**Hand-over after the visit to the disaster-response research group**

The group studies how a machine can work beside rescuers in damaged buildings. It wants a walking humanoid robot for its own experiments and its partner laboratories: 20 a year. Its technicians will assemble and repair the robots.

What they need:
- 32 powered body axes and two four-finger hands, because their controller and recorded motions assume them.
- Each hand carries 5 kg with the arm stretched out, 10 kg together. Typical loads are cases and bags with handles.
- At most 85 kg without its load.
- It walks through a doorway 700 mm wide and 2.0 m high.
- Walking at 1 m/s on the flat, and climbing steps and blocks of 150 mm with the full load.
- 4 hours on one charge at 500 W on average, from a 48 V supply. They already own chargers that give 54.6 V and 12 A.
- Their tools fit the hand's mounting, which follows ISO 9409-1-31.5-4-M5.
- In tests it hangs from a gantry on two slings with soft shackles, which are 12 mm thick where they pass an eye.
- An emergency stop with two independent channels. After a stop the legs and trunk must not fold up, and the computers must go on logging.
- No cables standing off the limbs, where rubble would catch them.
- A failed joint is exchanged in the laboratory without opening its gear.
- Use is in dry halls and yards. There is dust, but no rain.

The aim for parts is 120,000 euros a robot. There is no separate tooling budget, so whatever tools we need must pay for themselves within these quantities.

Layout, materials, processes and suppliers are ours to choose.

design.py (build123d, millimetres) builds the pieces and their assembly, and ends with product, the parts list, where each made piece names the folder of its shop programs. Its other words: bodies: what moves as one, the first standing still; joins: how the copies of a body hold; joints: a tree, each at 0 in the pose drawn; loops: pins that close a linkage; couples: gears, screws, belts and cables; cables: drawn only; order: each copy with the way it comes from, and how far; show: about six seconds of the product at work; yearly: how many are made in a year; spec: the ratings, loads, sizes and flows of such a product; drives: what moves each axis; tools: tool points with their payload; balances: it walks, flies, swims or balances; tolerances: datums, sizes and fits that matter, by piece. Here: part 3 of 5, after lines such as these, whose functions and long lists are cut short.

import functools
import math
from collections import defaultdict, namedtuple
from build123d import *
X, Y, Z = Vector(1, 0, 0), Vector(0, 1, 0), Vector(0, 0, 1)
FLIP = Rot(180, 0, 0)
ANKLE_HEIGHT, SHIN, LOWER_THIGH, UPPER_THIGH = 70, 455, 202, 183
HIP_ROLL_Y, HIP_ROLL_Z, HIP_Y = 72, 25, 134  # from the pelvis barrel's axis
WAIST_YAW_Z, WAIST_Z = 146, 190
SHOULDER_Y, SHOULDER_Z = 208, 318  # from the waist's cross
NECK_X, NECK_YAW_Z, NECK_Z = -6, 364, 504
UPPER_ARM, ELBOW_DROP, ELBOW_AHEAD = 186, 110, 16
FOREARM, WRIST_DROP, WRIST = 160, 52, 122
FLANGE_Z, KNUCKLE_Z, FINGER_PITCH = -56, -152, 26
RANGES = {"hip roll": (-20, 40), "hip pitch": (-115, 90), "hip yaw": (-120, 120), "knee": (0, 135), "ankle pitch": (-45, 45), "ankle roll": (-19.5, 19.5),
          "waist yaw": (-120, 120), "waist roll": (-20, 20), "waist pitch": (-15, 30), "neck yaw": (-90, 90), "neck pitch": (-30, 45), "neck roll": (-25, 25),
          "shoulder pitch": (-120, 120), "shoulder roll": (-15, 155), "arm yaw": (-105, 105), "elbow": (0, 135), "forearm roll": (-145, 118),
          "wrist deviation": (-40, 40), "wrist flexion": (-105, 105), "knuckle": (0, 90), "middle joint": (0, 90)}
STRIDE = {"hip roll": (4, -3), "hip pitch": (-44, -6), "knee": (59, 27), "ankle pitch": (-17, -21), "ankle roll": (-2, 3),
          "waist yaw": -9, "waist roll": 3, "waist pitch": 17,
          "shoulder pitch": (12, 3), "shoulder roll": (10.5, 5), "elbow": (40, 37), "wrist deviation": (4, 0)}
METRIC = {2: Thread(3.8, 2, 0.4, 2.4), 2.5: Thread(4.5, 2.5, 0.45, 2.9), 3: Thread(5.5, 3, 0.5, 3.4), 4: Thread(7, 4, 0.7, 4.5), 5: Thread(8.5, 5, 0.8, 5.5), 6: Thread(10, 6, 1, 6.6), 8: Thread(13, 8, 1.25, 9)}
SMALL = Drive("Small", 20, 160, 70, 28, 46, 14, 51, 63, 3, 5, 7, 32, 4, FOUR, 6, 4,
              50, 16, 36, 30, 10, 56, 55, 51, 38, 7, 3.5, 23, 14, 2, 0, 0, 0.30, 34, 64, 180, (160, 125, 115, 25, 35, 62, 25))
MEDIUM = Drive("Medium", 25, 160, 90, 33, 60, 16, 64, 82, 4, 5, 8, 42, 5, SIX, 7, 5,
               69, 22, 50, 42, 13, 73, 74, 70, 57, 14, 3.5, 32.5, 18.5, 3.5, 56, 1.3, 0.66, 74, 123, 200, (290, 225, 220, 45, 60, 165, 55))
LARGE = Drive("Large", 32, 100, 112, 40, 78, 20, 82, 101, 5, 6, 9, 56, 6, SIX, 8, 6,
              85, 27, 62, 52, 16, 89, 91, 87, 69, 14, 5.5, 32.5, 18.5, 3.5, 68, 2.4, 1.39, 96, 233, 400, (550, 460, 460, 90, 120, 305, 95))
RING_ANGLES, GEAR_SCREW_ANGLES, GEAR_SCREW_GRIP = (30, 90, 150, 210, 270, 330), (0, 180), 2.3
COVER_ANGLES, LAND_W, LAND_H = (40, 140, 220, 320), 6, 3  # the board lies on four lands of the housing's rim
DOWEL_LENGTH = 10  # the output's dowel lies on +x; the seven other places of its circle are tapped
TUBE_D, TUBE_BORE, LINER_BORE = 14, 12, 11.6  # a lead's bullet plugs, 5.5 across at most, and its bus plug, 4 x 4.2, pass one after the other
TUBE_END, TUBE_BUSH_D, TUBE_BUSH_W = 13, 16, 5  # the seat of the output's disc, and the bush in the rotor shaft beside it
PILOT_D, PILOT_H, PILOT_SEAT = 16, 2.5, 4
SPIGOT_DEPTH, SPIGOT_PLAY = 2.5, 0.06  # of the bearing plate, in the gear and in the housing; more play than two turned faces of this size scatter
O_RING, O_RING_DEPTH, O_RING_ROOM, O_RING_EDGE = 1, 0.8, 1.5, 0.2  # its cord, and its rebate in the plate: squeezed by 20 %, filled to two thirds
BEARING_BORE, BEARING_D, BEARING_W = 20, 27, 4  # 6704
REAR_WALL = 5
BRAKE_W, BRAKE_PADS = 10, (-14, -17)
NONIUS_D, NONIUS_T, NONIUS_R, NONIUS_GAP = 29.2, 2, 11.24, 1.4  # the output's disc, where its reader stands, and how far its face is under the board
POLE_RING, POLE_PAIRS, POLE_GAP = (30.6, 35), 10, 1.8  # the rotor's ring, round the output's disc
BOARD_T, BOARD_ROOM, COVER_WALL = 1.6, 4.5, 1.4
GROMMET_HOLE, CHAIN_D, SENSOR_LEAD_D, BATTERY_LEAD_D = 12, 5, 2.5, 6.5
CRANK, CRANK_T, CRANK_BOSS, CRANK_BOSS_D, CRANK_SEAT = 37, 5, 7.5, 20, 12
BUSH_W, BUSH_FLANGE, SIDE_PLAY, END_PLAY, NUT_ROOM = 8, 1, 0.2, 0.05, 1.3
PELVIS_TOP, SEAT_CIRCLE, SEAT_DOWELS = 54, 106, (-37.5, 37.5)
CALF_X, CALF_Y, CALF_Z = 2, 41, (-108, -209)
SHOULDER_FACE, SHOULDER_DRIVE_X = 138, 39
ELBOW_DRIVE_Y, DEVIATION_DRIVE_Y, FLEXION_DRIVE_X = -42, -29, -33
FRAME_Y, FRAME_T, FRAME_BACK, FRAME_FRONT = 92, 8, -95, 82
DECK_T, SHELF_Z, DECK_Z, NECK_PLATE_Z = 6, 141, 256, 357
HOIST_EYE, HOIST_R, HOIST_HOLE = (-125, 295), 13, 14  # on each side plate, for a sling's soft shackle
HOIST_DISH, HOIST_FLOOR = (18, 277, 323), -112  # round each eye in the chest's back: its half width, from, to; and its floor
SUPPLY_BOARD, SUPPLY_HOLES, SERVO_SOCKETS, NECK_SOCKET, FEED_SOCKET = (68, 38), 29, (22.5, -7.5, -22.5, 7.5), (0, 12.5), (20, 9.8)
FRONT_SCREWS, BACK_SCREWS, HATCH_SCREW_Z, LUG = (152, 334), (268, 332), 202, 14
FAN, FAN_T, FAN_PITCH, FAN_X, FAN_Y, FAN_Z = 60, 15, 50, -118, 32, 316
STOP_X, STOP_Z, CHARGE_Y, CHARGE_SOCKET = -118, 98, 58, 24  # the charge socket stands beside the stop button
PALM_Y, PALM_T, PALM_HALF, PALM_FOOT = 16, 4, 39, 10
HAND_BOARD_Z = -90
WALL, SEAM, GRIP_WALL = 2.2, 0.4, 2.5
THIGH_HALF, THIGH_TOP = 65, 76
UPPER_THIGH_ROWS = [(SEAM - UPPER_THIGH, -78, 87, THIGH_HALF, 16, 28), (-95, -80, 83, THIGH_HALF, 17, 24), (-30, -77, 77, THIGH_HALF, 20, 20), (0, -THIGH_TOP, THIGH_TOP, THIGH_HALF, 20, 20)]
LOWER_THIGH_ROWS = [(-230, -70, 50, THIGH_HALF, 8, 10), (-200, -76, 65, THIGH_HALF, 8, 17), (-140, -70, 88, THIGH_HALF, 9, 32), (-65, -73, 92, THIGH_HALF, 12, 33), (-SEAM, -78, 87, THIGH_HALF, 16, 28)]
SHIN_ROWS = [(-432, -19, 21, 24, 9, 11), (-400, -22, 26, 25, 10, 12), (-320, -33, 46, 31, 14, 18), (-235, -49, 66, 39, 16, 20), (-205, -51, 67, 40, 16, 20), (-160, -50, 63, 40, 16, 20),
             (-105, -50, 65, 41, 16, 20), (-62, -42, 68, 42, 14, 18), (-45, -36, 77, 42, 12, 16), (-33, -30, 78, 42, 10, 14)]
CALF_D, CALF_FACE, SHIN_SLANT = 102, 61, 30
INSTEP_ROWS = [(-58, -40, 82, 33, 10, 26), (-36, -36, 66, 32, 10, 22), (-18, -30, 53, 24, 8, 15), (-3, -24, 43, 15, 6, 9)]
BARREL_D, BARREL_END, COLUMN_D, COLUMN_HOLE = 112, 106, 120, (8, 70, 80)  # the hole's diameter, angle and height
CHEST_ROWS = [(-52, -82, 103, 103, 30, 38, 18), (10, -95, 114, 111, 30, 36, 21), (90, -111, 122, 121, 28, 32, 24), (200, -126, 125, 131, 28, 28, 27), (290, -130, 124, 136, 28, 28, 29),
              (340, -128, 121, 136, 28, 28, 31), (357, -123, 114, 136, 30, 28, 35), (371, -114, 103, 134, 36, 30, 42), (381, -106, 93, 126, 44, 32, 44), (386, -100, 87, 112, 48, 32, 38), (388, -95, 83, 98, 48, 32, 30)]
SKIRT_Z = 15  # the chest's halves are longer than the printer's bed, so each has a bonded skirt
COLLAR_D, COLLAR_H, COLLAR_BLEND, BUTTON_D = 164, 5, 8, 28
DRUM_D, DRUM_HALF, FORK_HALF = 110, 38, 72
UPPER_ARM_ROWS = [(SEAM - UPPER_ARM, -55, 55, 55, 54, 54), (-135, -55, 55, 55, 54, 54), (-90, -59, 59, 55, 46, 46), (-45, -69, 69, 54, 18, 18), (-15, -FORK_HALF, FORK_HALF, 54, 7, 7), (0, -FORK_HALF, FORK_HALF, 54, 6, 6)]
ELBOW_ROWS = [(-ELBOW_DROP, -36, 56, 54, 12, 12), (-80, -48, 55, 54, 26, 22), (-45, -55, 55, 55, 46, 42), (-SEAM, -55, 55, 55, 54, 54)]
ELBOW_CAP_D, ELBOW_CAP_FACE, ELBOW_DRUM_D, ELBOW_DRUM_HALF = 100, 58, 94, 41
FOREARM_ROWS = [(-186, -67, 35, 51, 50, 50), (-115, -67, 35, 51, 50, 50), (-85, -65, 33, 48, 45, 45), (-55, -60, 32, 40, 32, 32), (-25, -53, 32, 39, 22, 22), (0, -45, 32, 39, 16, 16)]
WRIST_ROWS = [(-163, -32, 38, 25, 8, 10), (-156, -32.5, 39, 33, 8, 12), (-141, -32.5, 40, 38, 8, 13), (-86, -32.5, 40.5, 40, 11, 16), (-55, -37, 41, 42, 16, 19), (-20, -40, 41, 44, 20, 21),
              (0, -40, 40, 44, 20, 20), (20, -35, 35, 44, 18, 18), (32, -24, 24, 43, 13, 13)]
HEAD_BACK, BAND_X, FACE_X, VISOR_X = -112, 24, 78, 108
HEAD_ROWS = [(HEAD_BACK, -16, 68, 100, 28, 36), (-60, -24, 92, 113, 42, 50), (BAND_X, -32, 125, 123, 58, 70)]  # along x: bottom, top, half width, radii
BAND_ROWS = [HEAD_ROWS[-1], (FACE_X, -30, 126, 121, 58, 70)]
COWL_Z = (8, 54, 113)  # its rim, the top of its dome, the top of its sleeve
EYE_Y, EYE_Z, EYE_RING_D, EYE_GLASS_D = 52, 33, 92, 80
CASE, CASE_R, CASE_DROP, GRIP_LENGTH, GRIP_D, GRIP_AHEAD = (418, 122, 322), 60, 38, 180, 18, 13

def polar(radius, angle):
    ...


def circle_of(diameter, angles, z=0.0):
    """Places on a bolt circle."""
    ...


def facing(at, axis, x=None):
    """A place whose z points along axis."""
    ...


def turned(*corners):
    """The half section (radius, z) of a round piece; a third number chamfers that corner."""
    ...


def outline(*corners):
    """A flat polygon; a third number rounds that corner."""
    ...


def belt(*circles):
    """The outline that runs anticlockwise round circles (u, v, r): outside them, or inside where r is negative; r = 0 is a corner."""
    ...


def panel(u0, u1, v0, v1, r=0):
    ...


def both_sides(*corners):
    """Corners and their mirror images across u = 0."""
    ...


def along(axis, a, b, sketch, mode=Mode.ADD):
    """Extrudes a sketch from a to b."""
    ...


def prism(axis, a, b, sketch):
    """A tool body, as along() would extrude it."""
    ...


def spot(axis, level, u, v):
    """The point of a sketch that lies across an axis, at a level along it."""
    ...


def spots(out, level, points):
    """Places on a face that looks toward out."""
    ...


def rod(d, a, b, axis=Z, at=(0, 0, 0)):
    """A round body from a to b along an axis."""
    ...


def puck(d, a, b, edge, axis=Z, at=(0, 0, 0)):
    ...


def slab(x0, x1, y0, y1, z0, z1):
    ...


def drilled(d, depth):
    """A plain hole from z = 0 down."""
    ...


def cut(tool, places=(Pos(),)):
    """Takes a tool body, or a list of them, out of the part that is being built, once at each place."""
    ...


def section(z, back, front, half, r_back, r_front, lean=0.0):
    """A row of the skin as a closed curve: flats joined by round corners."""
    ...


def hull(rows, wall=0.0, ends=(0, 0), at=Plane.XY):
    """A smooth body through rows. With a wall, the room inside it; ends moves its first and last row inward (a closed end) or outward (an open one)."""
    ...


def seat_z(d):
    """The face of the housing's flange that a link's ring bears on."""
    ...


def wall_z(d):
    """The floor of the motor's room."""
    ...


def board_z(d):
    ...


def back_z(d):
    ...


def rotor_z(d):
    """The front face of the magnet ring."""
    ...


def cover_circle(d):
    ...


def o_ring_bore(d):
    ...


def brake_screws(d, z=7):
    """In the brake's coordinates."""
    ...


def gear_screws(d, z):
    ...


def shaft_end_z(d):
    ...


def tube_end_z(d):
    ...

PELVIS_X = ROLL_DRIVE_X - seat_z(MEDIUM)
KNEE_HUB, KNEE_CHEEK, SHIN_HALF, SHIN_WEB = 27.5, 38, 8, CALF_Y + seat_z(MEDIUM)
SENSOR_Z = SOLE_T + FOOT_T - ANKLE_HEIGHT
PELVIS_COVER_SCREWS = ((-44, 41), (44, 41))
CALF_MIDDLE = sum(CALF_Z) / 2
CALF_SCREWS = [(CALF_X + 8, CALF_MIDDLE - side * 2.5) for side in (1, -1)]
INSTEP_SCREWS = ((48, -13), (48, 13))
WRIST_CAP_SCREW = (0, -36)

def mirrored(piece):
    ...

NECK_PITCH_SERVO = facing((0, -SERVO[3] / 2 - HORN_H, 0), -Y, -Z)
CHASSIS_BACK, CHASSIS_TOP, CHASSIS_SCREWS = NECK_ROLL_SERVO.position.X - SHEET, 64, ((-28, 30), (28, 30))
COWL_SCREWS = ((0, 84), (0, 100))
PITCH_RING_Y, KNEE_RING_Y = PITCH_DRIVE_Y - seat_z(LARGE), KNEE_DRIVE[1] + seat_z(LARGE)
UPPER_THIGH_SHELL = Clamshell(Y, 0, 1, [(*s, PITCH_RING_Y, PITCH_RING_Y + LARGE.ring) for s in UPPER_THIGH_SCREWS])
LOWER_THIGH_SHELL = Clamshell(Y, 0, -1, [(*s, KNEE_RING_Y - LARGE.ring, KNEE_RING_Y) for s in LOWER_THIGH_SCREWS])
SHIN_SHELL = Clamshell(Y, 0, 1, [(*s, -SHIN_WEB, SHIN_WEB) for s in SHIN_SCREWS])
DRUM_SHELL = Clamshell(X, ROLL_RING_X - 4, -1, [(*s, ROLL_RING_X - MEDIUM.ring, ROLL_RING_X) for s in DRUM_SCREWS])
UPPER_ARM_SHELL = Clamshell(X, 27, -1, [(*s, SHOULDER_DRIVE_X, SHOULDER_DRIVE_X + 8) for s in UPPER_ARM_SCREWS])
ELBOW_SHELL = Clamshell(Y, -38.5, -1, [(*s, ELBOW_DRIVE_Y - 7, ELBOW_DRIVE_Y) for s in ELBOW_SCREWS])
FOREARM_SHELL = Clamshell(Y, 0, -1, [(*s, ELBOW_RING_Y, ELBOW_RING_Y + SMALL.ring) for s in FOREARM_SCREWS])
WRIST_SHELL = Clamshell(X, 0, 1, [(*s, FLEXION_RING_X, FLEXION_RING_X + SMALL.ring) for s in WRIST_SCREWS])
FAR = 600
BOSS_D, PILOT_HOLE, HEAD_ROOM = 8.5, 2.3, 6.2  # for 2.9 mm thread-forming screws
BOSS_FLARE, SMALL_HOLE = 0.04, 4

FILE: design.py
def tapping_length(through):
    return next(n for n in (9.5, 13, 16, 19, 22) if n >= through + 6.5)


def screw_way(clear=3.2):
    """From a boss's foot at z = 0 outward: the screw's hole, and the shaft that its head goes down."""
    return [rod(clear, 0, GRIP_WALL), rod(HEAD_ROOM, GRIP_WALL, FAR / 4)]


def boss(length):
    """It thickens from its foot toward the shell, where a push on the shell bends it most."""
    return Solid.make_cone(BOSS_D / 2, BOSS_D / 2 + BOSS_FLARE * length, length)

def one_side(axis, seam, side):
    far = (Vector(1, 1, 1) - axis) * FAR
    a, b = axis * seam - far, axis * (seam + side * FAR) + far
    return slab(a.X, b.X, a.Y, b.Y, a.Z, b.Z)


def half_shell(outer, room, shell, side, openings=()):
    """One half of a clamshell, with bosses that pinch the frame."""
    axis = shell.axis
    feet = [(facing(spot(axis, b if side > 0 else a, u, v), axis * side), b if side > 0 else a, b - a) for u, v, a, b in shell.screws]
    with BuildPart() as half:
        add(outer & one_side(axis, shell.seam, side))
        cut(room.cut(*[foot * boss(FAR / 4) for foot, _, _ in feet]).solids())
        for foot, level, frame in feet:
            if side * (shell.seam - level) > 0:
                add(foot * boss(abs(shell.seam - level)))
            cut(screw_way() if side == shell.heads else rod(PILOT_HOLE, 0, tapping_length(GRIP_WALL + frame) - GRIP_WALL - frame + 1.5), [foot])
        for opening in openings:
            cut(opening)
    return half.part


def capped(rows, wall, axis):
    """A hull whose last row, at z = 0, is closed by half a drum about axis."""
    _, _, front, half, r, _ = rows[-1]
    radius, length = (front, half) if axis == Y else (half, front)
    drum = puck(2 * (radius - wall), wall - length, length - wall, r - wall, axis) & one_side(Z, 0, 1)
    return hull(rows, wall, (-1 if wall else 0, 0)).fuse(drum).solid()


@functools.cache
def upper_thigh_skin():
    return capped(UPPER_THIGH_ROWS, 0, Y), capped(UPPER_THIGH_ROWS, WALL, Y)


@functools.cache
def make_left_thigh_outer_shell():
    return half_shell(*upper_thigh_skin(), UPPER_THIGH_SHELL, 1)


@functools.cache
def make_left_thigh_inner_shell():
    """Open toward the pelvis, and bevelled on top so that the leg can swing out."""
    mouth = Solid.revolve(turned((0, THIGH_HALF + 1), (90, THIGH_HALF + 1), (80, 48), (60, 42), (0, 42)), 360, Axis.Z)
    bevel = prism(X, -99, 99, outline((-66, 20), (-30, 80), (-66, 80)))
    return half_shell(*upper_thigh_skin(), UPPER_THIGH_SHELL, -1, [facing((0, 0, 0), -Y) * mouth, bevel])


def make_right_thigh_outer_shell():
    return mirrored(make_left_thigh_outer_shell())


def make_right_thigh_inner_shell():
    return mirrored(make_left_thigh_inner_shell())


def lower_thigh_shell(side):
    """Notched in front of the knee, scooped over the calf, and open behind for the folded shin."""
    scoop = prism(Y, -99, 99, outline((-90, -190), (-66, -229, 16), (-22, -214, 40), (14, -206, 24), (50, -227, 8), (70, -205), (99, -205), (99, -250), (-90, -250)))
    notch = prism(X, 0, 99, panel(-29, 29, -260, -182, 6))
    back = prism(X, -99, -30, outline(*both_sides((62, -260), (62, -66, 12), (43, -56, 10), (43, -30, 10))))
    return half_shell(hull(LOWER_THIGH_ROWS), hull(LOWER_THIGH_ROWS, WALL, (-1, -1)), LOWER_THIGH_SHELL, side, [scoop, notch, back, rod(SMALL_HOLE, -99, 99, Y, (-50, 0, -177))])


def make_lower_thigh_left_shell():
    return lower_thigh_shell(1)


def make_lower_thigh_right_shell():
    return lower_thigh_shell(-1)


def calf_drums(r, a, b):
    return rod(2 * r, a, b, Y, (CALF_X, 0, CALF_Z[0])).fuse(rod(2 * r, a, b, Y, (CALF_X, 0, CALF_Z[1])), slab(CALF_X - r + 37, CALF_X + r - 37, a, b, *CALF_Z)).clean().solid()


def shin_shell(side):
    """An ear covers the ankle's fork. Drawn on the slant, as it lies in the printer."""
    top = prism(Y, -99, 99, outline((52, 0), (52, -42, 6), (46, -66, 8), (-60, -66), (-60, 0))) & slab(-99, 99, -KNEE_CHEEK - 0.6, KNEE_CHEEK + 0.6, -99, 0)
    back = prism(Y, -99, 99, outline((30, -30), (-60, -30), (-60, -134), (-43, -130, 8), (-40, -100), (-18, -58, 20)))
    ankle = prism(Y, -99, 99, outline((-30, -405), (-12, -433), (14, -433), (30, -405), (30, -440), (-30, -440)))
    room = hull(SHIN_ROWS, WALL, (-1, 0)) & one_side(Z, SHIN_ROWS[-1][0] - WALL, -1)
    low, half = SHIN_ROWS[0][0], SHIN_ROWS[0][3]
    ear = prism(Y, side * (half - 1.7), side * (half + 0.6), belt((0, -SHIN, 12), (1, low + 6, 9)))
    with BuildPart() as shell:
        add(Rot(0, SHIN_SLANT, 0) * half_shell(hull(SHIN_ROWS), room, SHIN_SHELL, side, [top, back, ankle, calf_drums(CALF_D / 2 + 0.3, side * 24, side * 60)]))
        add(Rot(0, SHIN_SLANT, 0) * ear)
    return shell.part


def make_shin_left_shell():
    return shin_shell(1)


def make_shin_right_shell():
    return shin_shell(-1)


def make_calf_cover():
    """Over the ends of both ankle drives, on either side; the rods leave by the slots behind, and a lead by the notch inside the shin's shell."""
    r, (foot, _) = CALF_D / 2, spots(Y, SHIN_WEB, CALF_SCREWS)
    with BuildPart() as cover:
        add(calf_drums(r, 24.3, CALF_FACE))
        fillet(cover.faces().sort_by(Axis.Y)[-1].edges(), 2.5)
        cut(calf_drums(r - 1.8, 20, CALF_FACE - 1.6))
        add(foot * rod(BOSS_D, 0, CALF_FACE - SHIN_WEB - 1))
        cut(screw_way(3.4), [foot])
        cut([slab(-43, -4, 44, CALF_FACE - 2.6, -300, 0), slab(-43, -24, 20, 45, -300, 0), slab(-25, -4, 20, 45, CALF_MIDDLE - 14, CALF_MIDDLE + 14),
             slab(18, 42, 20, 39.5, CALF_MIDDLE - 18, CALF_MIDDLE)])
    return cover.part


def make_instep_cover():
    """Slides on from the toe, over the sensor and the cross's front pillow."""
    feet = [facing((x, y, SENSOR_Z), Z) for x, y in INSTEP_SCREWS]
    with BuildPart() as cover:
        add(hull(INSTEP_ROWS))
        cut(hull(INSTEP_ROWS, WALL, (-1, WALL)).cut(*[foot * rod(BOSS_D, 0, 60) for foot in feet]).solids())
        cut(prism(Y, -50, 50, outline((-60, -60), (-24, -60), (-20, -35, 6), (10, -30, 14), (31, -8), (31, 10), (-60, 10))))
        cut(rod(PILOT_HOLE, 0, 10), feet)
    return cover.part


def make_pelvis_cover():
    """Half of the barrel and of the waist's column; the hips' ears and links pass at its sides."""
    face = PELVIS_X + MEDIUM.ring
    feet = spots(X, face, PELVIS_COVER_SCREWS)
    skin = lambda w: puck(BARREL_D - 2 * w, -20, BARREL_END - w, 6 - w, X).fuse(
        rod(COLUMN_D - 2 * w + 1, 20, WAIST_YAW_Z - 1 + w), prism(X, -20, face + 6 - w, panel(w - 61.5, 61.5 - w, 12 + w, PELVIS_TOP + 6 - w, 7 - w))).solid()
    with BuildPart() as cover:
        add(skin(0) & one_side(X, 0, 1))
        cut(skin(WALL).cut(*[foot * rod(BOSS_D, 0, 20) for foot in feet]).solids())
        cut(rod(COLUMN_HOLE[0], COLUMN_D / 2 - 2 * WALL, COLUMN_D, X), [Pos(0, 0, COLUMN_HOLE[2]) * Rot(0, 0, COLUMN_HOLE[1])])
        for side in (1, -1):
            cut(prism(Y, side * 30, side * 70, outline((-1, -50), (24, -50, 6), (24, -36), (face + 1, -36, 3), (face + 1, 45.5), (-1, 45.5))))
            cut(slab(PELVIS_X - 14, face + 1, side * 56, side * 70, 40, 50))
        add([foot * rod(BOSS_D, 0, GRIP_WALL) for foot in feet])
        cut(screw_way(3.4), feet)
    return cover.part


@functools.cache
def chest_skin():
    return hull(CHEST_ROWS), hull(CHEST_ROWS, WALL, (-1, WALL))


def chest_feet(side, heights):
    return spots(X * side, FRAME_FRONT if side > 0 else FRAME_BACK, [(y, z) for z in heights for y in (FRAME_Y + FRAME_T / 2, -FRAME_Y - FRAME_T / 2)])


FAN_HOLES = [(side * FAN_Y + u, FAN_Z + u * side) for side in (1, -1) for u in (-FAN_PITCH / 2, FAN_PITCH / 2)]
BUTTON_X = 119


def grille(y):
    """The slots in front of a fan, on either side of an upright bar."""
    rows = [(FAN_Z + 5 * k, math.sqrt((FAN / 2 - 2) ** 2 - (5 * abs(k) + 1.5) ** 2)) for k in range(-5, 6)]
    return [slab(-140, FAN_X, y + side * 1.5, y + side * round(half), z - 1.5, z + 1.5) for z, half in rows for side in (1, -1)]


def collar():
    """The lip that the chest's top, at z = 0, blends up to."""
    r, foot = COLLAR_D / 2, 0.2 - WALL
    lip = outline((r - 1, foot), (r + WALL + COLLAR_BLEND, foot), (r + WALL + 1.5, 1, 6), (r + WALL, COLLAR_H, 1), (r - 1, COLLAR_H))
    return Solid.revolve(Plane.XZ * lip, 360, Axis.Z)


def hoist_dish(grow):
    half, low, high = HOIST_DISH
    return prism(X, -140, HOIST_FLOOR + grow, panel(-half - grow, half + grow, low - grow, high + grow, 8 + grow))


@functools.cache
def chest_half(side):
    """The whole front or back, with its collar and its shoulder holes. Its screws sit in solid lugs that run out to the side wall."""
    outer, room = chest_skin()
    sockets, eyes = [(0, y, STOP_Z) for y in (0, CHARGE_Y)], [Pos(0, k * (FRAME_Y + FRAME_T / 2), 0) for k in (1, -1)]
    feet = chest_feet(side, FRONT_SCREWS if side > 0 else (*BACK_SCREWS, HATCH_SCREW_Z))
    pads = [slab(x, side * 140, math.copysign(FRAME_Y, y), math.copysign(140, y), z - LUG / 2, z + LUG / 2) for x, y, z in (foot.position for foot in feet)]
    if side > 0:
        pads.append(rod(BUTTON_D + 5, BUTTON_X - 2.5, 140, X, (0, 0, SHOULDER_Z)))
    else:
        pads += [*(rod(34, -140, STOP_X + 12, X, at) for at in sockets), *(rod(9, -140, FAN_X, X, (0, y, z)) for y, z in FAN_HOLES)]
        pads += [rod(FAN + 2, -140, FAN_X, X, (0, y, FAN_Z)) - rod(FAN - 2, -140, FAN_X, X, (0, y, FAN_Z)) for y in (FAN_Y, -FAN_Y)]
        pads += [eye * hoist_dish(WALL) for eye in eyes]
    with BuildPart() as half:
        add(outer & one_side(X, 0, side))
        cut(room.cut(*pads).solids())
        add(Pos(NECK_X, 0, CHEST_ROWS[-1][0]) * collar() & one_side(X, 0, side))
        cut([rod(COLLAR_D, 360, 400, at=(NECK_X, 0, 0)), rod(DRUM_D - 12, -150, 150, Y, (0, 0, SHOULDER_Z)) - slab(-60, 60, -110, 110, 200, 400)])
        cut(screw_way(3.4), feet)
        if side > 0:
            cut([rod(BUTTON_D, BUTTON_X, 140, X, (0, 0, SHOULDER_Z)), rod(22.3, 110, 140, X, (0, 0, SHOULDER_Z))])
        else:
            add([rod(34, STOP_X + 3, STOP_X + 9.5, X, at) for at in sockets])
            cut([*(rod(22.3, -140, -90, X, at) for at in sockets), *(rod(PILOT_HOLE, FAN_X - 8, FAN_X, X, (0, y, z)) for y, z in FAN_HOLES)])
            cut(grille(FAN_Y) + grille(-FAN_Y))
            cut(hoist_dish(0), eyes)
            cut(prism(X, HOIST_FLOOR, HOIST_FLOOR + WALL, Pos(0, HOIST_EYE[1]) * panel(-FRAME_T / 2 - 1, FRAME_T / 2 + 1, -HOIST_R - 1, HOIST_R + 1, 1)), eyes)
    return half.part


def hatch_outline(gap):
    return prism(X, -150, -70, panel(-104 - gap, 104 + gap, SHELF_Z + 4 - gap, DECK_Z + 2 + gap, 8 + gap))


def chest_piece(side, keep, *openings):
    with BuildPart() as piece:
        add(chest_half(side))
        add(keep, mode=Mode.INTERSECT)
        for opening in openings:
            cut(opening)
    return piece.part


def make_chest_front():
    return chest_piece(1, one_side(Z, SKIRT_Z, 1))


def make_chest_back():
    return chest_piece(-1, one_side(Z, SKIRT_Z, 1), hatch_outline(SEAM))


def make_front_skirt():
    return chest_piece(1, one_side(Z, SKIRT_Z, -1))


def make_back_skirt():
    return chest_piece(-1, one_side(Z, SKIRT_Z, -1))


def make_battery_hatch():
    return chest_piece(-1, hatch_outline(0))


def make_fan():
    """Its axis is z; it blows out of the chest, which draws air in under its skirt, past both computers' fins."""
    with BuildPart() as fan:
        along(Z, 0, FAN_T, panel(-FAN / 2, FAN / 2, -FAN / 2, FAN / 2, 4))
        cut([rod(FAN - 3, 0, FAN_T) - rod(25, 0, FAN_T)])
        add([Rot(0, 0, k * 360 / 7) * slab(10, FAN / 2 - 1, -1.5, 1.5, 2, FAN_T - 2) for k in range(7)])
        cut(drilled(3.2, FAN_T), [Pos(u * FAN_PITCH / 2, v * FAN_PITCH / 2, FAN_T) for u in (-1, 1) for v in (-1, 1)])
    return fan.part


def panel_switch(length, *head):
    """For a 22 mm panel hole, with the panel's face at z = 0."""
    with BuildPart() as switch:
        revolve(turned((0, -length), (9, -length), (9, -14), (11, -14), (11, 0), *head), Axis.Z)
    return switch.part


def make_power_button():
    return panel_switch(16, (12.5, 0), (12.5, 1.5, 0.5), (0, 1.5))


def make_stop_button():
    return panel_switch(36, (15, 0), (15, 4), (9, 4), (9, 10), (20, 10), (20, 17, 3), (0, 20))


def make_charge_socket():
    """With its cap on."""
    return panel_switch(CHARGE_SOCKET, (14, 0), (14, 3, 0.5), (11, 3), (11, 4), (13, 4), (13, 14, 1.5), (0, 14))


def shoulder_drum(side):
    """Round the roll drive, with a root that reaches the chest; the drive's lead passes a notch behind the upper arm's fork."""
    root = SHOULDER_FACE - SHOULDER_Y - 0.8
    skin = lambda w: rod(DRUM_D - 2 * w, w - DRUM_HALF, DRUM_HALF - w, X).fuse(
        (rod(DRUM_D - 0.6 - 2 * w, root - w, 0, Y) & slab(w - DRUM_HALF + 0.3, DRUM_HALF - w - 0.3, -99, 0, -99, 99)), rod(DRUM_D - 0.6 - 2 * w, root - w, root + 3.6 - w, Y)).clean().solid()
    return half_shell(skin(0), skin(WALL), DRUM_SHELL, side, [rod(MEDIUM.d + 1.5, -50, 50, X), slab(-50, WALL - DRUM_HALF, -12, 8, 40, 51)])


def make_shoulder_drum_front():
    return shoulder_drum(1)


def make_shoulder_drum_back():
    return shoulder_drum(-1)


@functools.cache
def upper_arm_shell(side):
    """A sleeve that forks over the shoulder's drum; its inner side is cut lower, to swing in under the root."""
    fork = lambda w: prism(X, -DRUM_HALF - 0.7 - w, DRUM_HALF + 0.7 + w, outline((70, 70), (-70, 70), (-70, -80 - w), (0, -62 - w), (56, -36 - w), (70, -36 - w))).fuse(
        rod(DRUM_D + 2 + 2 * w, -DRUM_HALF - 0.7 - w, DRUM_HALF + 0.7 + w, X)).solid()
    room = capped(UPPER_ARM_ROWS, WALL, X) - (fork(WALL) & slab(-DRUM_HALF + 2, DRUM_HALF - 12, -99, 99, -99, -20))
    holes = [rod(3, 60, 80, X), rod(SMALL_HOLE, 45, 60, (*polar(1, 45), 0), (0, 0, 7 - UPPER_ARM))]
    return half_shell(capped(UPPER_ARM_ROWS, 0, X), room, UPPER_ARM_SHELL, side, [fork(0), *holes])


def make_left_upper_arm_front():
    return upper_arm_shell(1)


def make_left_upper_arm_back():
    return upper_arm_shell(-1)


def make_right_upper_arm_front():
    return mirrored(upper_arm_shell(1))


def make_right_upper_arm_back():
    return mirrored(upper_arm_shell(-1))


def elbow_cover(side):
    """Ends in a disc on each side of the forearm's drum, and is scooped in front for the folded forearm."""
    centre, gap = (ELBOW_AHEAD, 0, -ELBOW_DROP), ELBOW_DRUM_HALF + 0.7
    folded = Pos(centre) * Rot(0, -RANGES["elbow"][1], 0)
    scoop = lambda w: folded * rod(104 + 2 * w, -200, -42 - w, at=(-ELBOW_AHEAD, 0, 0))
    outer = hull(ELBOW_ROWS).fuse(puck(ELBOW_CAP_D, -ELBOW_CAP_FACE, ELBOW_CAP_FACE, 3, Y, centre)).solid()
    room = hull(ELBOW_ROWS, WALL, (-1, -1)).fuse(rod(ELBOW_CAP_D - 2 * WALL, WALL - ELBOW_CAP_FACE, ELBOW_CAP_FACE - WALL, Y, centre)).solid()
    slot = prism(Y, -gap, gap, belt((ELBOW_AHEAD, -ELBOW_DROP, ELBOW_CAP_D / 2 + 0.5), (-60, -118, 0), (-60, -180, 0), (90, -180, 0), (90, -62, 0)))
    return half_shell(outer, room - (scoop(WALL) & slab(-99, 99, -38, 38, -200, 0)), ELBOW_SHELL, side, [slot, scoop(0), rod(3, -70, 70, Y, centre)])


def make_elbow_left_cover():
    return elbow_cover(1)


def make_elbow_right_cover():
    return elbow_cover(-1)


def forearm_shell(side):
    skin = lambda w: hull(FOREARM_ROWS, w, (-w, 0)).fuse(puck(ELBOW_DRUM_D - 2 * w, w - ELBOW_DRUM_HALF, ELBOW_DRUM_HALF - w, 3.2 - w, Y)).solid()
    holes = [rod(SMALL_HOLE, -60, 60, Y, (-10, 0, -104)), rod(SMALL_HOLE, 40, 60, (*polar(1, side * 20), 0), (-ELBOW_AHEAD, 0, -177))]
    return half_shell(skin(0), skin(WALL), FOREARM_SHELL, side, [rod(SMALL.d + 1.5, -50, -30, Y), *holes])


def make_forearm_left_shell():
    return forearm_shell(1)


def make_forearm_right_shell():
    return forearm_shell(-1)


def wrist_shell(side):
    """The front has a raised pad; the top is open for the wrist bracket, the back for the hand's yoke."""
    pad = prism(X, 30, 44.5, belt((0, -WRIST + 4, 23), (0, -32, 23)))
    outer = hull(WRIST_ROWS).fuse(pad.fillet(3.2, pad.faces().sort_by(Axis.X)[-1].edges())).solid()
    top = slab(-50, 50, DEVIATION_DRIVE_Y - 8, DEVIATION_DRIVE_Y + 1, 4, 50)
    holes = [rod(SMALL_HOLE, 25, 50, X, (0, 0, z)) for z in (13, -WRIST)]
    return half_shell(outer, hull(WRIST_ROWS, 2, (2, -0.1)), WRIST_SHELL, side, [top, rod(SMALL.d + 1.5, -50, -20, X, (0, 0, -WRIST)), *holes])


def make_wrist_front_shell():
    return wrist_shell(1)


def make_wrist_back_shell():
    return wrist_shell(-1)


def make_wrist_cap():
    """Hides the yoke's screws and the hand's cable."""
    face = FLEXION_DRIVE_X - 7
    foot = facing((face, *WRIST_CAP_SCREW), -X)
    with BuildPart() as cap:
        along(X, face, face - 7, outline(*both_sides((22, FLANGE_Z), (22, 22, 22))))
        fillet(cap.faces().sort_by(Axis.X)[0].edges().filter_by(lambda e: e.center().Z > FLANGE_Z + 1), 2.5)
        along(X, face, face - 5.4, outline(*both_sides((20.4, FLANGE_Z), (20.4, 20.4, 20.4))), Mode.SUBTRACT)
        add(foot * rod(BOSS_D, 0, 6))
        cut(screw_way(3.4), [foot])
    return cap.part


HAND_COVER_Y, HAND_COVER_END = -20, -116
HAND_PLATE, HAND_PLATE_AT, HAND_PLATE_PITCH, HAND_PLATE_SCREW = (36, 28, 2), (-14, HAND_BOARD_Z + 6), (20, 16), 2.2
HAND_PLATE_SCREWS = [(HAND_PLATE_AT[0] + u * HAND_PLATE_PITCH[0] / 2, HAND_PLATE_AT[1] + v * HAND_PLATE_PITCH[1] / 2) for u in (1, -1) for v in (1, -1)]


def hand_cover(side):
    """Over the back of the hand; two bosses hold the hand's board on the palm's posts, and four take the plate's screws."""
    top, feet = FLANGE_Z - PALM_FOOT, spots(-Y, 2 - BOARD_T, both_sides((SUPPLY_HOLES, HAND_BOARD_Z)))
    with BuildPart() as cover:
        along(Z, HAND_COVER_END, top, outline((-PALM_HALF, PALM_Y), (-PALM_HALF, HAND_COVER_Y, 6), (PALM_HALF, HAND_COVER_Y, 6), (PALM_HALF, PALM_Y)))
        along(Z, HAND_COVER_END + 1.6, top, outline((1.6 - PALM_HALF, PALM_Y), (1.6 - PALM_HALF, HAND_COVER_Y + 2.6, 4), (PALM_HALF - 1.6, HAND_COVER_Y + 2.6, 4), (PALM_HALF - 1.6, PALM_Y)), Mode.SUBTRACT)
        add([foot * rod(7, 0, 19) for foot in feet])
        add([foot * rod(5.5, -6, 0) for foot in spots(-Y, HAND_COVER_Y, HAND_PLATE_SCREWS)])
        cut(drilled(1.75, 6), spots(-Y, HAND_COVER_Y, HAND_PLATE_SCREWS))
        cut([rod(2.9, 0, GRIP_WALL), rod(5, GRIP_WALL, 30)], feet)
        cut([slab(-34, 34, 0, PALM_Y, HAND_COVER_END, HAND_COVER_END + 2), slab(-PALM_HALF, -30, -4, PALM_Y, HAND_BOARD_Z + 6, HAND_BOARD_Z + 14)])
    return cover.part if side > 0 else mirrored(cover.part)


def make_right_hand_cover():
    return hand_cover(1)


def make_left_hand_cover():
    return hand_cover(-1)


def make_hand_plate():
    """The bright plate on the back of the hand, over its converter. It is screwed on, and comes off before the cover."""
    with BuildPart() as plate:
        with BuildSketch():
            RectangleRounded(*HAND_PLATE[:2], 2)
            with GridLocations(*HAND_PLATE_PITCH, 2, 2):
                Circle(1.3, mode=Mode.SUBTRACT)
        extrude(amount=HAND_PLATE[2])
    return plate.part


def make_neck_cowl():
    """A dome in the chest's collar, and a sleeve round the neck's post."""
    feet = spots(-Y, NECK_PITCH_SERVO.position.Y - 6, COWL_SCREWS)
    low, dome, top = COWL_Z
    skin = lambda w: puck(COLLAR_D - 6 - 2 * w, -50, dome - w, 44 - w).fuse(prism(Z, low, top + w, panel(w - 19, 19 - w, w - 38, 38 - w, 8 - w))).solid()
    with BuildPart() as cowl:
        add(skin(0) & one_side(Z, low, 1))
        cut(skin(WALL).cut(*[foot * rod(BOSS_D, 0, 10) for foot in feet]).solids())
        cut(screw_way(3.4), feet)
    return cowl.part


HEAD_PLANE = Plane((0, 0, 0), x_dir=Z, z_dir=X)
FACE_SCREWS = ((-88, 30), (88, 30))
CAMERA_X, FACE_T = 62, 2.5
VISOR_Z, RIM_H, RIM_T = 73, 4, 1.2  # below the visor, the band runs on as a rim round the face


def band_hull(a, b, inset=0.0):
    return Solid.extrude(Face(HEAD_PLANE * section(a, *(v + inset * k for v, k in zip(BAND_ROWS[-1][1:], (1, -1, -1, -1, -1))))), X * (b - a))


def throat():
    """The opening under the head, which the neck swings in."""
    return prism(Z, -50, 0, panel(-72, FACE_X - 5, -58, 58, 20))


def make_head_shell():
    chassis = spots(-X, CHASSIS_BACK, CHASSIS_SCREWS)
    face = spots(-X, BAND_X - 4, FACE_SCREWS)
    with BuildPart() as shell:
        add(hull(HEAD_ROWS, at=HEAD_PLANE))
        cut(hull(HEAD_ROWS, WALL, (WALL, -1), HEAD_PLANE).cut(*[foot * rod(BOSS_D + 1, 0, 150) for foot in chassis + face]).solids())
        cut(rod(PILOT_HOLE, 0, 9), chassis)
        cut(screw_way(), face)
        cut(throat())
    return shell.part


def make_head_band():
    """Clamped between the head shell and the face plate."""
    with BuildPart() as band:
        add(hull(BAND_ROWS, at=HEAD_PLANE))
        add(band_hull(FACE_X, FACE_X + RIM_H) & one_side(Z, VISOR_Z - 0.2, -1))
        cut([hull(BAND_ROWS, 3.5, (-1, -1), HEAD_PLANE), band_hull(FACE_X, FACE_X + RIM_H, RIM_T), throat()])
    return band.part


def eye_places(x):
    return spots(X, x, both_sides((EYE_Y, EYE_Z)))


def make_face_plate():
    cameras = [eye * Pos(side * 12.5, 0, 0) for eye in eye_places(CAMERA_X) for side in (1, -1)]
    posts = spots(X, BAND_X - 4, FACE_SCREWS)
    with BuildPart() as face:
        add(band_hull(FACE_X, FACE_X + FACE_T, 1.5))
        add(band_hull(FACE_X - 2, FACE_X, 3.9))
        add([p * rod(7, 0, FACE_X - CAMERA_X) for p in cameras] + [p * rod(BOSS_D, 0, FACE_X - BAND_X + 4) for p in posts])
        cut(rod(PILOT_HOLE, 0, 9), cameras + posts)
        cut([drilled(EYE_RING_D + 0.2, 1.5), drilled(18, 5)], eye_places(FACE_X + FACE_T))
        along(X, FACE_X + FACE_T - 2, FACE_X + FACE_T, panel(-42.1, 42.1, 85.9, 104.1, 6.1), Mode.SUBTRACT)
        along(X, FACE_X - 2, FACE_X + FACE_T, panel(-38, 38, 89, 101, 4), Mode.SUBTRACT)
    return face.part


def make_visor():
    """The dark peak over the face."""
    with BuildPart() as visor:
        add(band_hull(FACE_X, VISOR_X))
        cut([band_hull(FACE_X, FACE_X + FACE_T + 0.1, 1.4), band_hull(FACE_X, VISOR_X, 4)])
        along(Y, -130, 130, outline((FACE_X - 1, VISOR_Z), (FACE_X + RIM_H, VISOR_Z), (VISOR_X, 121), (VISOR_X, 130), (FACE_X - 1, 130)), Mode.INTERSECT)
    return visor.part


def make_eye_ring():
    with BuildPart() as ring:
        revolve(turned((EYE_RING_D / 2, 0), (EYE_RING_D / 2, 4.5, 1), (EYE_GLASS_D / 2, 4.5, 1.5), (EYE_GLASS_D / 2, 2), (EYE_GLASS_D / 2 + 2, 2), (EYE_GLASS_D / 2 + 2, 0)), Axis.Z)
    return ring.part


def make_eye_window():
    with BuildPart() as window:
        with BuildSketch():
            Circle(EYE_GLASS_D / 2 + 1.9)
        extrude(amount=2)
    return window.part


def make_brow_window():
    with BuildPart() as window:
        with BuildSketch():
            RectangleRounded(84, 18, 6)
        extrude(amount=2)
    return window.part


# ======== The load: a first-aid case, drawn about its grip ========

def case_outline(grow=0.0):
    length, _, high = CASE
    return panel(-length / 2 - grow, length / 2 + grow, -CASE_DROP - high - grow, grow - CASE_DROP, CASE_R + grow)


def make_case():
    """Padded cloth over a shell, with a piped lid."""
    half = CASE[1] / 2
    with BuildPart() as case:
        along(Y, -half, half, case_outline())
        fillet(case.edges().filter_by(lambda e: abs(e.center().Y) > half - 1), 5)
        along(Y, -half, 2 - half, case_outline(-11), Mode.SUBTRACT)
    return case.part


def make_case_zip():
    with BuildPart() as band:
        along(Y, 13 - CASE[1] / 2, 30 - CASE[1] / 2, case_outline(1.5) - case_outline())
    return band.part


def make_case_strap():
    """From the grip's end, down to the case and along its top."""
    start, top = GRIP_LENGTH / 2, -CASE_DROP
    with BuildPart() as strap:
        along(Y, -17, 17, outline((start, -3), (start + 9, -3, 4), (start + 14, top, 12), (start + 66, top), (start + 66, top + 7, 2), (start + 20, top + 7, 6), (start + 15, 4, 9), (start, 4)))
    return strap.part


def make_case_grip():
    """Gathered where the fingers hold it."""
    with BuildPart() as grip:
        add(rod(GRIP_D, -GRIP_LENGTH / 2, GRIP_LENGTH / 2, X))
        for a, b in ((-GRIP_LENGTH / 2, -GRIP_AHEAD - 42), (42 - GRIP_AHEAD, GRIP_LENGTH / 2)):
            along(X, a, b, panel(-19, 19, -5, 6, 5))
    return grip.part


# ======== Putting it together ========

WHITE, NAVY, GRAPHITE = "white paint", "#1b2d5c paint", "#2b2b2d paint"
ALLOY, STEEL = "aluminium 7075-T6", "alloy steel 42CrMo4"
PIECES, PLACES = {}, defaultdict(list)
BODIES, JOINS, JOINTS, COUPLES, LOOPS, DRIVES, CABLES = defaultdict(list), [], [], [], [], [], []


def made(name, material, finish):
    PIECES[name] = {"folder": name.lower().replace(" ", "_"), "material": material, "finish": finish}
    return name


def bought(name, what, **facts):
    PIECES[name] = {"bought": what, **facts}
    return name


def put(piece, body, place):
    """Sets a copy of a piece on a body, and gives the copy's name."""
    PLACES[piece].append(place)
    BODIES[body].append(f"{piece}-{len(PLACES[piece])}")
    return BODIES[body][-1]


def point(place, *at):
    return [round(v, 4) for v in (place * Pos(*(at or (0, 0, 0)))).position]


def way(place, direction=Z):
    return [round(v, 6) for v in (place * Pos(direction)).position - place.position]


def step(copies, place, direction, travel):
    """A step of the order: the copies come from that direction of a place."""
    return {"put": [copies] if isinstance(copies, str) else copies, "from": way(place, direction), "travel": travel}


SCREW_NAMES = {"ISO4762": "Cap screw M", "ISO10642": "Countersunk screw M", "ISO4017": "Hexagon bolt M", "TAPPING": "Tapping screw "}


def screws(size, length, body, places, travel=None, standard="ISO4762"):
    """Puts screws that stand the same way, and gives their step. Those in metal are set with medium-strength threadlocker"""
    piece = bought(f"{SCREW_NAMES[standard]}{size:g}x{length:g}", f"{standard} {'M' * (standard != 'TAPPING')}{size:g}x{length:g}")
    return step([put(piece, body, p) for p in places], places[0], Z, travel or length + 5)


def stock_length(least):
    return next(n for n in (4, 5, 6, 8, 10, 12, 14, 16, 18, 20, 22, 25, 30, 35, 40, 45, 50) if n >= least)


def hinge(name, on, moves, place, axis=Z, **facts):
    JOINTS.append({"name": name, "type": "hinge", "on": on, "moves": moves, "at": point(place), "axis": way(place, axis), **facts})


def threads(size, places, depth):
    return [{"male": False, "d": size, "pitch": METRIC[size].pitch, "from": point(p), "to": point(p, 0, 0, -depth)} for p in places]


Fitted = namedtuple("Fitted", "d case_body out_body case out group stator rotor")

def fit_drive(name, d, case_body, out_body, case, out, follows, sense):
    """Builds a joint drive on the bench, as a closed unit. case and out are the places of its housing and of its output flange."""
    size, spins = d.name, f"{name} rotor"
    lubricant = "filled with ISO VG 68 oil through a plug in its front face, for an input of 7000 rpm" if d is LARGE else "greased for life"
    gear = f"strain wave reducer unit size {d.gear}, {d.ratio}:1, short, lightweight type (steel teeth and races in aluminium rings), with sealed crossed-roller output bearing and a lip seal 14 x 20 x 3 in its hub, {lubricant}"
    motor = f"frameless brushless motor {d.stator} mm, {2 * POLE_PAIRS} poles, 48 V, {d.torque} N m, {round(1.05 * d.speed * d.ratio / 6, -2):g} rpm unloaded, with thermistor and sleeved leads"
    bearing = "thin-section ball bearing 6704-2Z, 20 x 27 x 4"
    grams, board, wall = iter(d.grams), case * Pos(0, 0, board_z(d)) * FLIP, case * Pos(0, 0, wall_z(d) - REAR_WALL) * FLIP
    outer = put(bought(f"{size} output bearing outer ring", gear, finish="steel", material="steel", grams=next(grams)), case_body, case)
    inner = put(bought(f"{size} output bearing inner ring", gear, finish="steel", material="steel", grams=next(grams),
                       threads=threads(d.out_bolt, circle_of(d.out_circle, range(45, 360, 45)), 12)), out_body, out)
    circular = put(bought(f"{size} circular spline", gear, finish="blackened steel", material="steel", grams=next(grams),
                          threads=threads(d.bolt, [p * FLIP for p in circle_of(d.circle, RING_ANGLES, -d.length)], 2.5 * d.bolt + 2) + threads(2.5, gear_screws(d, -d.length), 8)), case_body, case)
    flex = put(bought(f"{size} flexspline", gear, finish="steel", material="steel", grams=next(grams)), out_body, out)
    wave = put(bought(f"{size} wave generator", gear, finish="steel", material="steel", grams=next(grams)), spins, case)
    coils = put(bought(f"{size} stator", motor, finish="copper", material="steel", grams=next(grams)), case_body, case)
    magnets = put(bought(f"{size} rotor", motor, finish="blackened steel", material="steel", grams=next(grams)), spins, case * Pos(0, 0, rotor_z(d) - d.rotor_w))
    can = put(made(f"{size} housing", ALLOY, "aluminium"), case_body, case)
    plate = put(made(f"{size} bearing plate", ALLOY, "aluminium"), case_body, case)
    shaft = put(made(f"{size} rotor shaft", ALLOY, "aluminium"), spins, case)
    tube = put(made(f"{size} cable tube", STEEL, "chrome"), out_body, out)
    seats = [case * Pos(0, 0, z - BEARING_W) for z in (-d.length - 1.5, wall_z(d) + 0.5)]
    front, rear = ([put(bought(f"Rotor bearing {ring} ring", bearing, finish="steel", material="steel", grams=3), body, p) for ring, body in (("inner", spins), ("outer", case_body))] for p in seats)
    washer = put(bought("Wave washer", "wave spring washer 24.6 x 26.8, 1.2 free and 0.5 fitted, 40 N", finish="steel", material="spring steel", grams=0.3), case_body, case * Pos(0, 0, wall_z(d) - BEARING_W))
    sleeve = put(bought("Wear sleeve", "shaft sleeve 19 x 20 x 4.5, hardened to 58 HRC and ground", finish="steel", material="steel", grams=1), spins, case * Pos(0, 0, -d.length - 1.5))
    seal = put(bought("Lip seal", "radial lip seal 20 x 25 x 3 FKM", finish="black rubber", material="rubber FKM", grams=1), case_body, case * Pos(0, 0, -d.length - 1))
    o_ring = put(bought(f"O-ring {o_ring_bore(d):g}x{O_RING}", f"ORING {o_ring_bore(d):g}x{O_RING}", finish="black rubber", material="rubber FKM"), case_body, case * Pos(0, 0, SPIGOT_DEPTH - O_RING_DEPTH / 2 - d.length))
    guide = put(bought("Tube bush", f"dry-running high-speed plain bush {TUBE_D} x {TUBE_BUSH_D} x {TUBE_BUSH_W} of filled PTFE, 5 m/s", finish="black plastic", material="PTFE", grams=0.5), spins, case * Pos(0, 0, shaft_end_z(d)))
    tube_seal = put(bought(f"{size} tube seal", gear, finish="black rubber", material="rubber FKM", grams=1), spins, case * Pos(0, 0, 7 - d.length))
    fast = put(bought("Rotor encoder ring", f"magnet ring 35 mm with {POLE_PAIRS} pole pairs, on a steel cup", finish="dark grey plastic", material="steel", grams=8), spins, case * Pos(0, 0, shaft_end_z(d)) * FLIP)
    slow = put(bought("Output encoder ring", f"magnetic nonius disc {TUBE_END} x {NONIUS_D} x {NONIUS_T}, 32 and 31 pole pairs of 2.56 mm, on steel", finish="dark grey plastic", material="steel", grams=6), out_body, out * Pos(0, 0, board_z(d) + NONIUS_GAP))
    card = put(made(f"{size} driver board", "FR4", "green"), case_body, board)
    cover = put(made(f"{size} drive cover", "PA12", "black plastic"), case_body, board)
    JOINS.extend([[coils, can, "glue"], [magnets, shaft, "glue"], [wave, shaft, "glue"], [tube, inner, "glue"], [fast, shaft, "glue"], [slow, tube, "glue"], [sleeve, shaft, "glue"], [seal, plate, "press"],
                  [guide, shaft, "press"], [front[0], shaft, "press"], [rear[0], shaft, "press"], [front[1], plate, "glue"], [rear[1], can, "glue"]])
    dowel = put(bought(f"Dowel {d.dowel}x{DOWEL_LENGTH}", f"ISO2338 {d.dowel}x{DOWEL_LENGTH}"), out_body, out * Pos(d.out_circle / 2, 0, -DOWEL_LENGTH / 2))
    JOINS.append([dowel, inner, "press"])
    # The gear takes its dowel while its wave generator is still out: an anvil enters the open cup, and the output flange is clamped on it through its bore.
    # The anvil bears on the flexspline's boss alone, so that no pressing force reaches the rollers or the diaphragm
    dowelled = group(f"{name} gear", {"put": [inner, flex, outer, circular]}, step(dowel, out, Z, 10))
    steps = [{"put": [can]}, step(coils, case, Z, 35), step(washer, case, Z, 40), step(rear, case, Z, 40),
             {"group": f"{name} shaft", "steps": [{"put": [shaft]}, step(guide, case, -Z, 10), step(magnets, case, Z, 40)]}, step(f"@{name} shaft", case, Z, 60),
             step(front, case, Z, 20), step(sleeve, case, Z, 15), step(plate, case, Z, 20), step(seal, case, Z, 15), step(o_ring, case, Z, 15),
             step([wave, tube_seal], case, Z, 15), *bring(dowelled, case, Z, 15), screws(2.5, 8, case_body, [case * p for p in gear_screws(d, -d.length - GEAR_SCREW_GRIP)], 50), step(tube, case, Z, 100)]
    if d.brake:
        kind, what = "Large brake" if d is LARGE else "Brake", f"spring-applied brake {d.brake} x {BRAKE_W}, {d.holds} N m, 48 V {round(d.brake / 9)} W, held at half voltage"
        steps += [step([put(bought(kind, what, finish="blackened steel", material="steel", grams=round(0.037 * d.brake ** 2)), case_body, wall),
                        disc := put(bought(f"{kind} disc", what, finish="brass", material="steel", grams=round(0.005 * d.brake ** 2)), spins, wall)], wall, Z, 20),
                  screws(2.5, 12, case_body, [wall * p for p in brake_screws(d)])]
        JOINS.append([disc, shaft, "glue"])
    if not name.endswith(("knee", "calf")):  # in the others a cable twists against the tube's rear end
        liner = put(bought("Tube liner", f"nylon sleeve for a {TUBE_BORE} mm bore", finish="white plastic", material="PA6", grams=0.1), out_body, out * Pos(0, 0, tube_end_z(d) - 0.5))
        JOINS.append([liner, tube, "glue"])
        steps.append(step(liner, board, Z, 12))
    steps += [step(fast, board, Z, 10), step(slow, board, Z, 10), step(card, board, Z, 10), step(cover, board, Z, 10),
              screws(2.5, 10, case_body, [board * p for p in circle_of(cover_circle(d), COVER_ANGLES, BOARD_T + 3.4)])]
    hinge(spins, case_body, spins, case)
    COUPLES.append({"follows": spins, "drive": follows, "ratio": -sense * d.ratio, "between": [wave, flex], "unit": True})
    return Fitted(d, case_body, out_body, case, out, {"group": f"{name} drive", "steps": steps}, coils, magnets)


def into_ring(f, thickness=None):
    """Steps: the drive goes into its link's ring from the output's side, and is screwed from behind."""
    d, deep = f.d, thickness or f.d.ring
    heads = [f.case * p * FLIP for p in circle_of(d.circle, RING_ANGLES, seat_z(d) - deep)]
    length = stock_length(deep + d.flange + 1.5 * d.bolt)
    return [f.group, step("@" + f.group["group"], f.case, Z, seat_z(d) - back_z(d) + 3), screws(d.bolt, length, f.case_body, heads, 40)]


def output_screws(f, grip=None, angles=None, flush=False):
    d, grip = f.d, grip or f.d.out_plate
    heads = [f.out * p for p in circle_of(d.out_circle, angles or d.out_angles, grip)]
    return screws(d.out_bolt, stock_length(grip + 1.2 * d.out_bolt), f.out_body, heads, standard="ISO10642" if flush else "ISO4762")


def copies(piece, shape):
    return [place * shape for place in PLACES[piece]]



SIDES = {"right": -1, "left": 1}
FRAME = {}


def angle_of(joint):
    side, _, kind = joint.partition(" ")
    return STRIDE.get(kind, (0, 0))[side == "left"] if side in SIDES else STRIDE.get(joint, 0)


def add_link(body, parent, joint, at, axis):
    FRAME[body] = FRAME[parent] * Pos(at) * Location((0, 0, 0), tuple(axis), angle_of(joint))
    AXES[joint] = (parent, body, axis)


AXES = {}
FRAME["pelvis"] = Pos()
add_link("waist", "pelvis", "waist yaw", (0, 0, WAIST_Z), Z)
add_link("waist cross", "waist", "waist roll", (0, 0, 0), X)
add_link("chest", "waist cross", "waist pitch", (0, 0, 0), Y)
add_link("neck", "chest", "neck yaw", (NECK_X, 0, NECK_YAW_Z), Z)
add_link("neck gimbal", "neck", "neck pitch", (0, 0, NECK_Z - NECK_YAW_Z), Y)
add_link("head", "neck gimbal", "neck roll", (0, 0, 0), X)
for n, s in SIDES.items():
    add_link(f"{n} hip", "pelvis", f"{n} hip roll", (0, s * HIP_ROLL_Y, HIP_ROLL_Z), X * s)
    add_link(f"{n} upper thigh", f"{n} hip", f"{n} hip pitch", (0, s * (HIP_Y - HIP_ROLL_Y), -HIP_ROLL_Z), Y)
    add_link(f"{n} lower thigh", f"{n} upper thigh", f"{n} hip yaw", (0, 0, -UPPER_THIGH), Z * s)
    add_link(f"{n} shin", f"{n} lower thigh", f"{n} knee", (0, 0, -LOWER_THIGH), Y)
    add_link(f"{n} ankle cross", f"{n} shin", f"{n} ankle pitch", (0, 0, -SHIN), Y)
    add_link(f"{n} foot", f"{n} ankle cross", f"{n} ankle roll", (0, 0, 0), X * s)
    add_link(f"{n} shoulder", "chest", f"{n} shoulder pitch", (0, s * SHOULDER_Y, SHOULDER_Z), Y)
    add_link(f"{n} upper arm", f"{n} shoulder", f"{n} shoulder roll", (0, 0, 0), X * s)
    add_link(f"{n} elbow link", f"{n} upper arm", f"{n} arm yaw", (0, 0, -UPPER_ARM), Z * s)
    add_link(f"{n} forearm", f"{n} elbow link", f"{n} elbow", (ELBOW_AHEAD, 0, -ELBOW_DROP), -Y)
    add_link(f"{n} wrist link", f"{n} forearm", f"{n} forearm roll", (-ELBOW_AHEAD, 0, -FOREARM), Z * s)
    add_link(f"{n} wrist", f"{n} wrist link", f"{n} wrist deviation", (0, 0, -WRIST_DROP), Y)
    add_link(f"{n} hand", f"{n} wrist", f"{n} wrist flexion", (0, 0, -WRIST), X * -s)
STANDING = Pos(0, 0, ANKLE_HEIGHT - FRAME["left foot"].position.Z)
FRAME = {body: STANDING * place for body, place in FRAME.items()}
BODIES["pelvis"] = []
for joint, (parent, body, axis) in AXES.items():
    low, high = RANGES[joint.partition(" ")[2] if joint.split()[0] in SIDES else joint]
    hinge(joint, parent, body, FRAME[body], axis, range=[low - angle_of(joint), high - angle_of(joint)])


# ---- Ways of fitting things

FITTED = {}
BLUE_ALLOY, BLACK_ALLOY, BRIGHT_ALLOY = "#1b2d5c anodised aluminium", "black anodised aluminium", "aluminium"


def group(name, *steps):
    return {"group": name, "steps": [s for some in steps for s in (some if isinstance(some, list) else [some])]}


def bring(built, place, direction, travel):
    """Steps: a group is built aside, and then comes in."""
    return [built, step("@" + built["group"], place, direction, travel)]


def round_about(straight, place, *moves):
    """A step whose way in has corners; the moves lead from the copy's place outward."""
    return {"put": straight["put"], "path": [way(place, move) for move in moves]}


def first(copy):
    return {"put": [copy]}


def frame_piece(name, body, place=Pos(), finish=BLUE_ALLOY):
    return put(made(name, ALLOY, finish), body, FRAME[body] * place)


def shell_piece(name, body, finish=WHITE, place=Pos()):
    return put(made(name, "PA12", finish), body, FRAME[body] * place)


def drive_entry(joint, f, gain=1.0, leverage=1.0, **more):
    d = f.d
    DRIVES.append({"joint": joint, "by": [f.stator, f.rotor], "rated": round(d.rated * gain * leverage), "peak": round(d.peak * gain * leverage), "speed": round(d.speed / leverage), "brake": bool(d.brake), **more})


def direct_drive(joint, d, case_body, case, out):
    """A drive on the joint's own axis, with its housing on either of the two links."""
    parent, child, axis = AXES[joint]
    out_body = child if case_body == parent else parent
    case, out = FRAME[case_body] * case, FRAME[out_body] * out
    sense = round(Vector(way(case)).dot(Vector(way(FRAME[child], axis)))) * (1 if case_body == parent else -1)
    FITTED[joint] = f = fit_drive(joint, d, case_body, out_body, case, out, joint, sense)
    drive_entry(joint, f)
    return f


def crank_drive(name, d, body, case, angle, clock=0):
    """A drive that works its joint through a crank, which stands at that angle; its housing is clocked to give its plugs room."""
    crank, case = f"{name} crank", FRAME[body] * case
    hinge(crank, body, crank, case)
    FITTED[name] = fit_drive(name, d, body, crank, case * Rot(0, 0, clock), case * Rot(0, 0, angle), crank, 1)
    return FITTED[name]


def crank_angle(drive, height, target, length, radius=CRANK):
    """Where a crank stands whose pin lies at length from a target."""
    x, y, z = (drive.inverse() * Pos(target)).position
    reach = math.hypot(x, y)
    swing = math.degrees(math.acos((reach ** 2 + radius ** 2 + (z - height) ** 2 - length ** 2) / (2 * reach * radius)))
    return min((math.degrees(math.atan2(y, x)) + side * swing for side in (1, -1)), key=lambda a: abs((a + 180) % 360 - 180))


def press_pin(name, body, place, seat, direction=-Z):
    pin = put(made(name, STEEL, "steel"), body, place)
    JOINS.append([pin, seat, "press"])
    return step(pin, place, direction, 35)


def fit_crank(f, pin, cable=False):
    crank = put(made("Crank", STEEL, "blackened steel"), f.out_body, f.out)
    built = group(f.out_body, first(crank), press_pin(pin, f.out_body, f.out * Pos(CRANK, 0, 0), crank))
    return [*bring(built, f.out, Z, 8), output_screws(f, CRANK_T, flush=True), *([cable_bush(f, crank, CRANK_T)] if cable else [])]


def cable_bush(f, plate, thickness=None):
    """Lines the hole of the plate on a drive's output, where the cable turns out of the tube."""
    place = f.out * Pos(0, 0, thickness or f.d.out_plate)
    copy = put(bought("Cable bush", f"open snap bush for a {PILOT_D} mm hole", finish="black plastic", material="PA6", grams=0.3), f.out_body, place)
    JOINS.append([copy, plate, "press"])
    return step(copy, place, Z, 5)


def grommet(body, place, plate):
    copy = put(bought("Grommet", f"split rubber bush for a {GROMMET_HOLE} mm hole and a {CHAIN_D} mm cable", finish="black rubber", material="rubber NBR", grams=0.7), body, FRAME[body] * place)
    JOINS.append([copy, plate, "press"])
    return step(copy, FRAME[body] * place, Z, 8)


CLIPS = {"knee": facing((10, KNEE_RING_Y - LARGE.ring, -162), -Y, (1, 0, 1.5)), "ankle": facing((5, SHIN_WEB, -335), Y, Z),
         **{f"{n} leg": facing((-58, s * (FRAME_Y + FRAME_T), 145), Y * s, Z) for n, s in SIDES.items()}}


def cable_clip(name, body, plate):
    """Takes the pull of a cable's moving loop off its plug."""
    piece, d = ("Small cable clip", SENSOR_LEAD_D) if name == "ankle" else ("Cable clip", CHAIN_D)
    copy = put(bought(piece, f"self-adhesive cable clip for {d} mm", finish="black plastic", material="PA6", grams=0.3), body, FRAME[body] * CLIPS[name])
    JOINS.append([copy, plate, "glue"])
    return step(copy, FRAME[body] * CLIPS[name], Z, 8)


def shoulder_screw(body, place, size, length, d, shoulder, kind="low-head shoulder screw"):
    what = f"{kind} {d} x {shoulder}, M{size}" if shoulder else f"low-head screw 10.9 M{size} x {length}, head {d}"
    name = f"Shoulder screw {d}x{shoulder:g}" if shoulder else f"Low-head screw M{size}x{length}"
    thread = [{"male": True, "d": size, "pitch": METRIC[size].pitch, "from": [0, 0, 0], "to": [0, 0, -length]}]
    return step(put(bought(name, what + ", with locking patch", finish="steel", material="steel", threads=thread), body, place), place, Z, length + shoulder + 3)


def lock_nut(size, body, place):
    return step(put(bought(f"Lock nut M{size}", f"ISO7040 M{size}"), body, place), place, Z, NUT_ROOM * size + 4)


def bush(bore, length, body, place, seat, travel=12):
    """A wrapped plain bearing, pressed into its seat along -z of a place."""
    copy = put(bought(f"Bush {bore}x{length}", f"PTFE-lined plain bush {bore} x {bore + 2} x {length}", finish="brass", material="phosphor bronze"), body, place)
    JOINS.append([copy, seat, "press"])
    return step(copy, place, Z, travel)


def flanged_bush(bore, length, body, place, seat):
    copy = put(bought(f"Flanged bush {bore}x{length}", f"PTFE-lined flanged bush, bore {bore}, {length} long under its flange", finish="brass", material="phosphor bronze"), body, place)
    JOINS.append([copy, seat, "press"])
    return step(copy, place, Z, length + 3)


def retainer(body, place, size, length):
    """A wide head on the end of a pin keeps on what the pin carries."""
    return shoulder_screw(body, place, size, length, 14, 0)


def fit_link(name, material, finish, body, f, radius, height, pin, other, journal, width):
    """A flat link from a crank's pin to a pin on another body; gives it with its bushes, and its place."""
    start = f.out * Pos(radius, 0, height)
    reach = Vector(pin) - start.position
    place = facing(start.position, way(start), reach) * Pos(0, 0, SIDE_PLAY)
    copy = put(made(name, material, finish), body, place)
    hinge(body, f.out_body, body, start)
    LOOPS.append({"between": [body, other], "at": list(pin), "axis": way(start)})
    return group(body, first(copy), [bush(journal, width, body, place * Pos(x, 0, 0), copy) for x in (0, reach.length)]), place
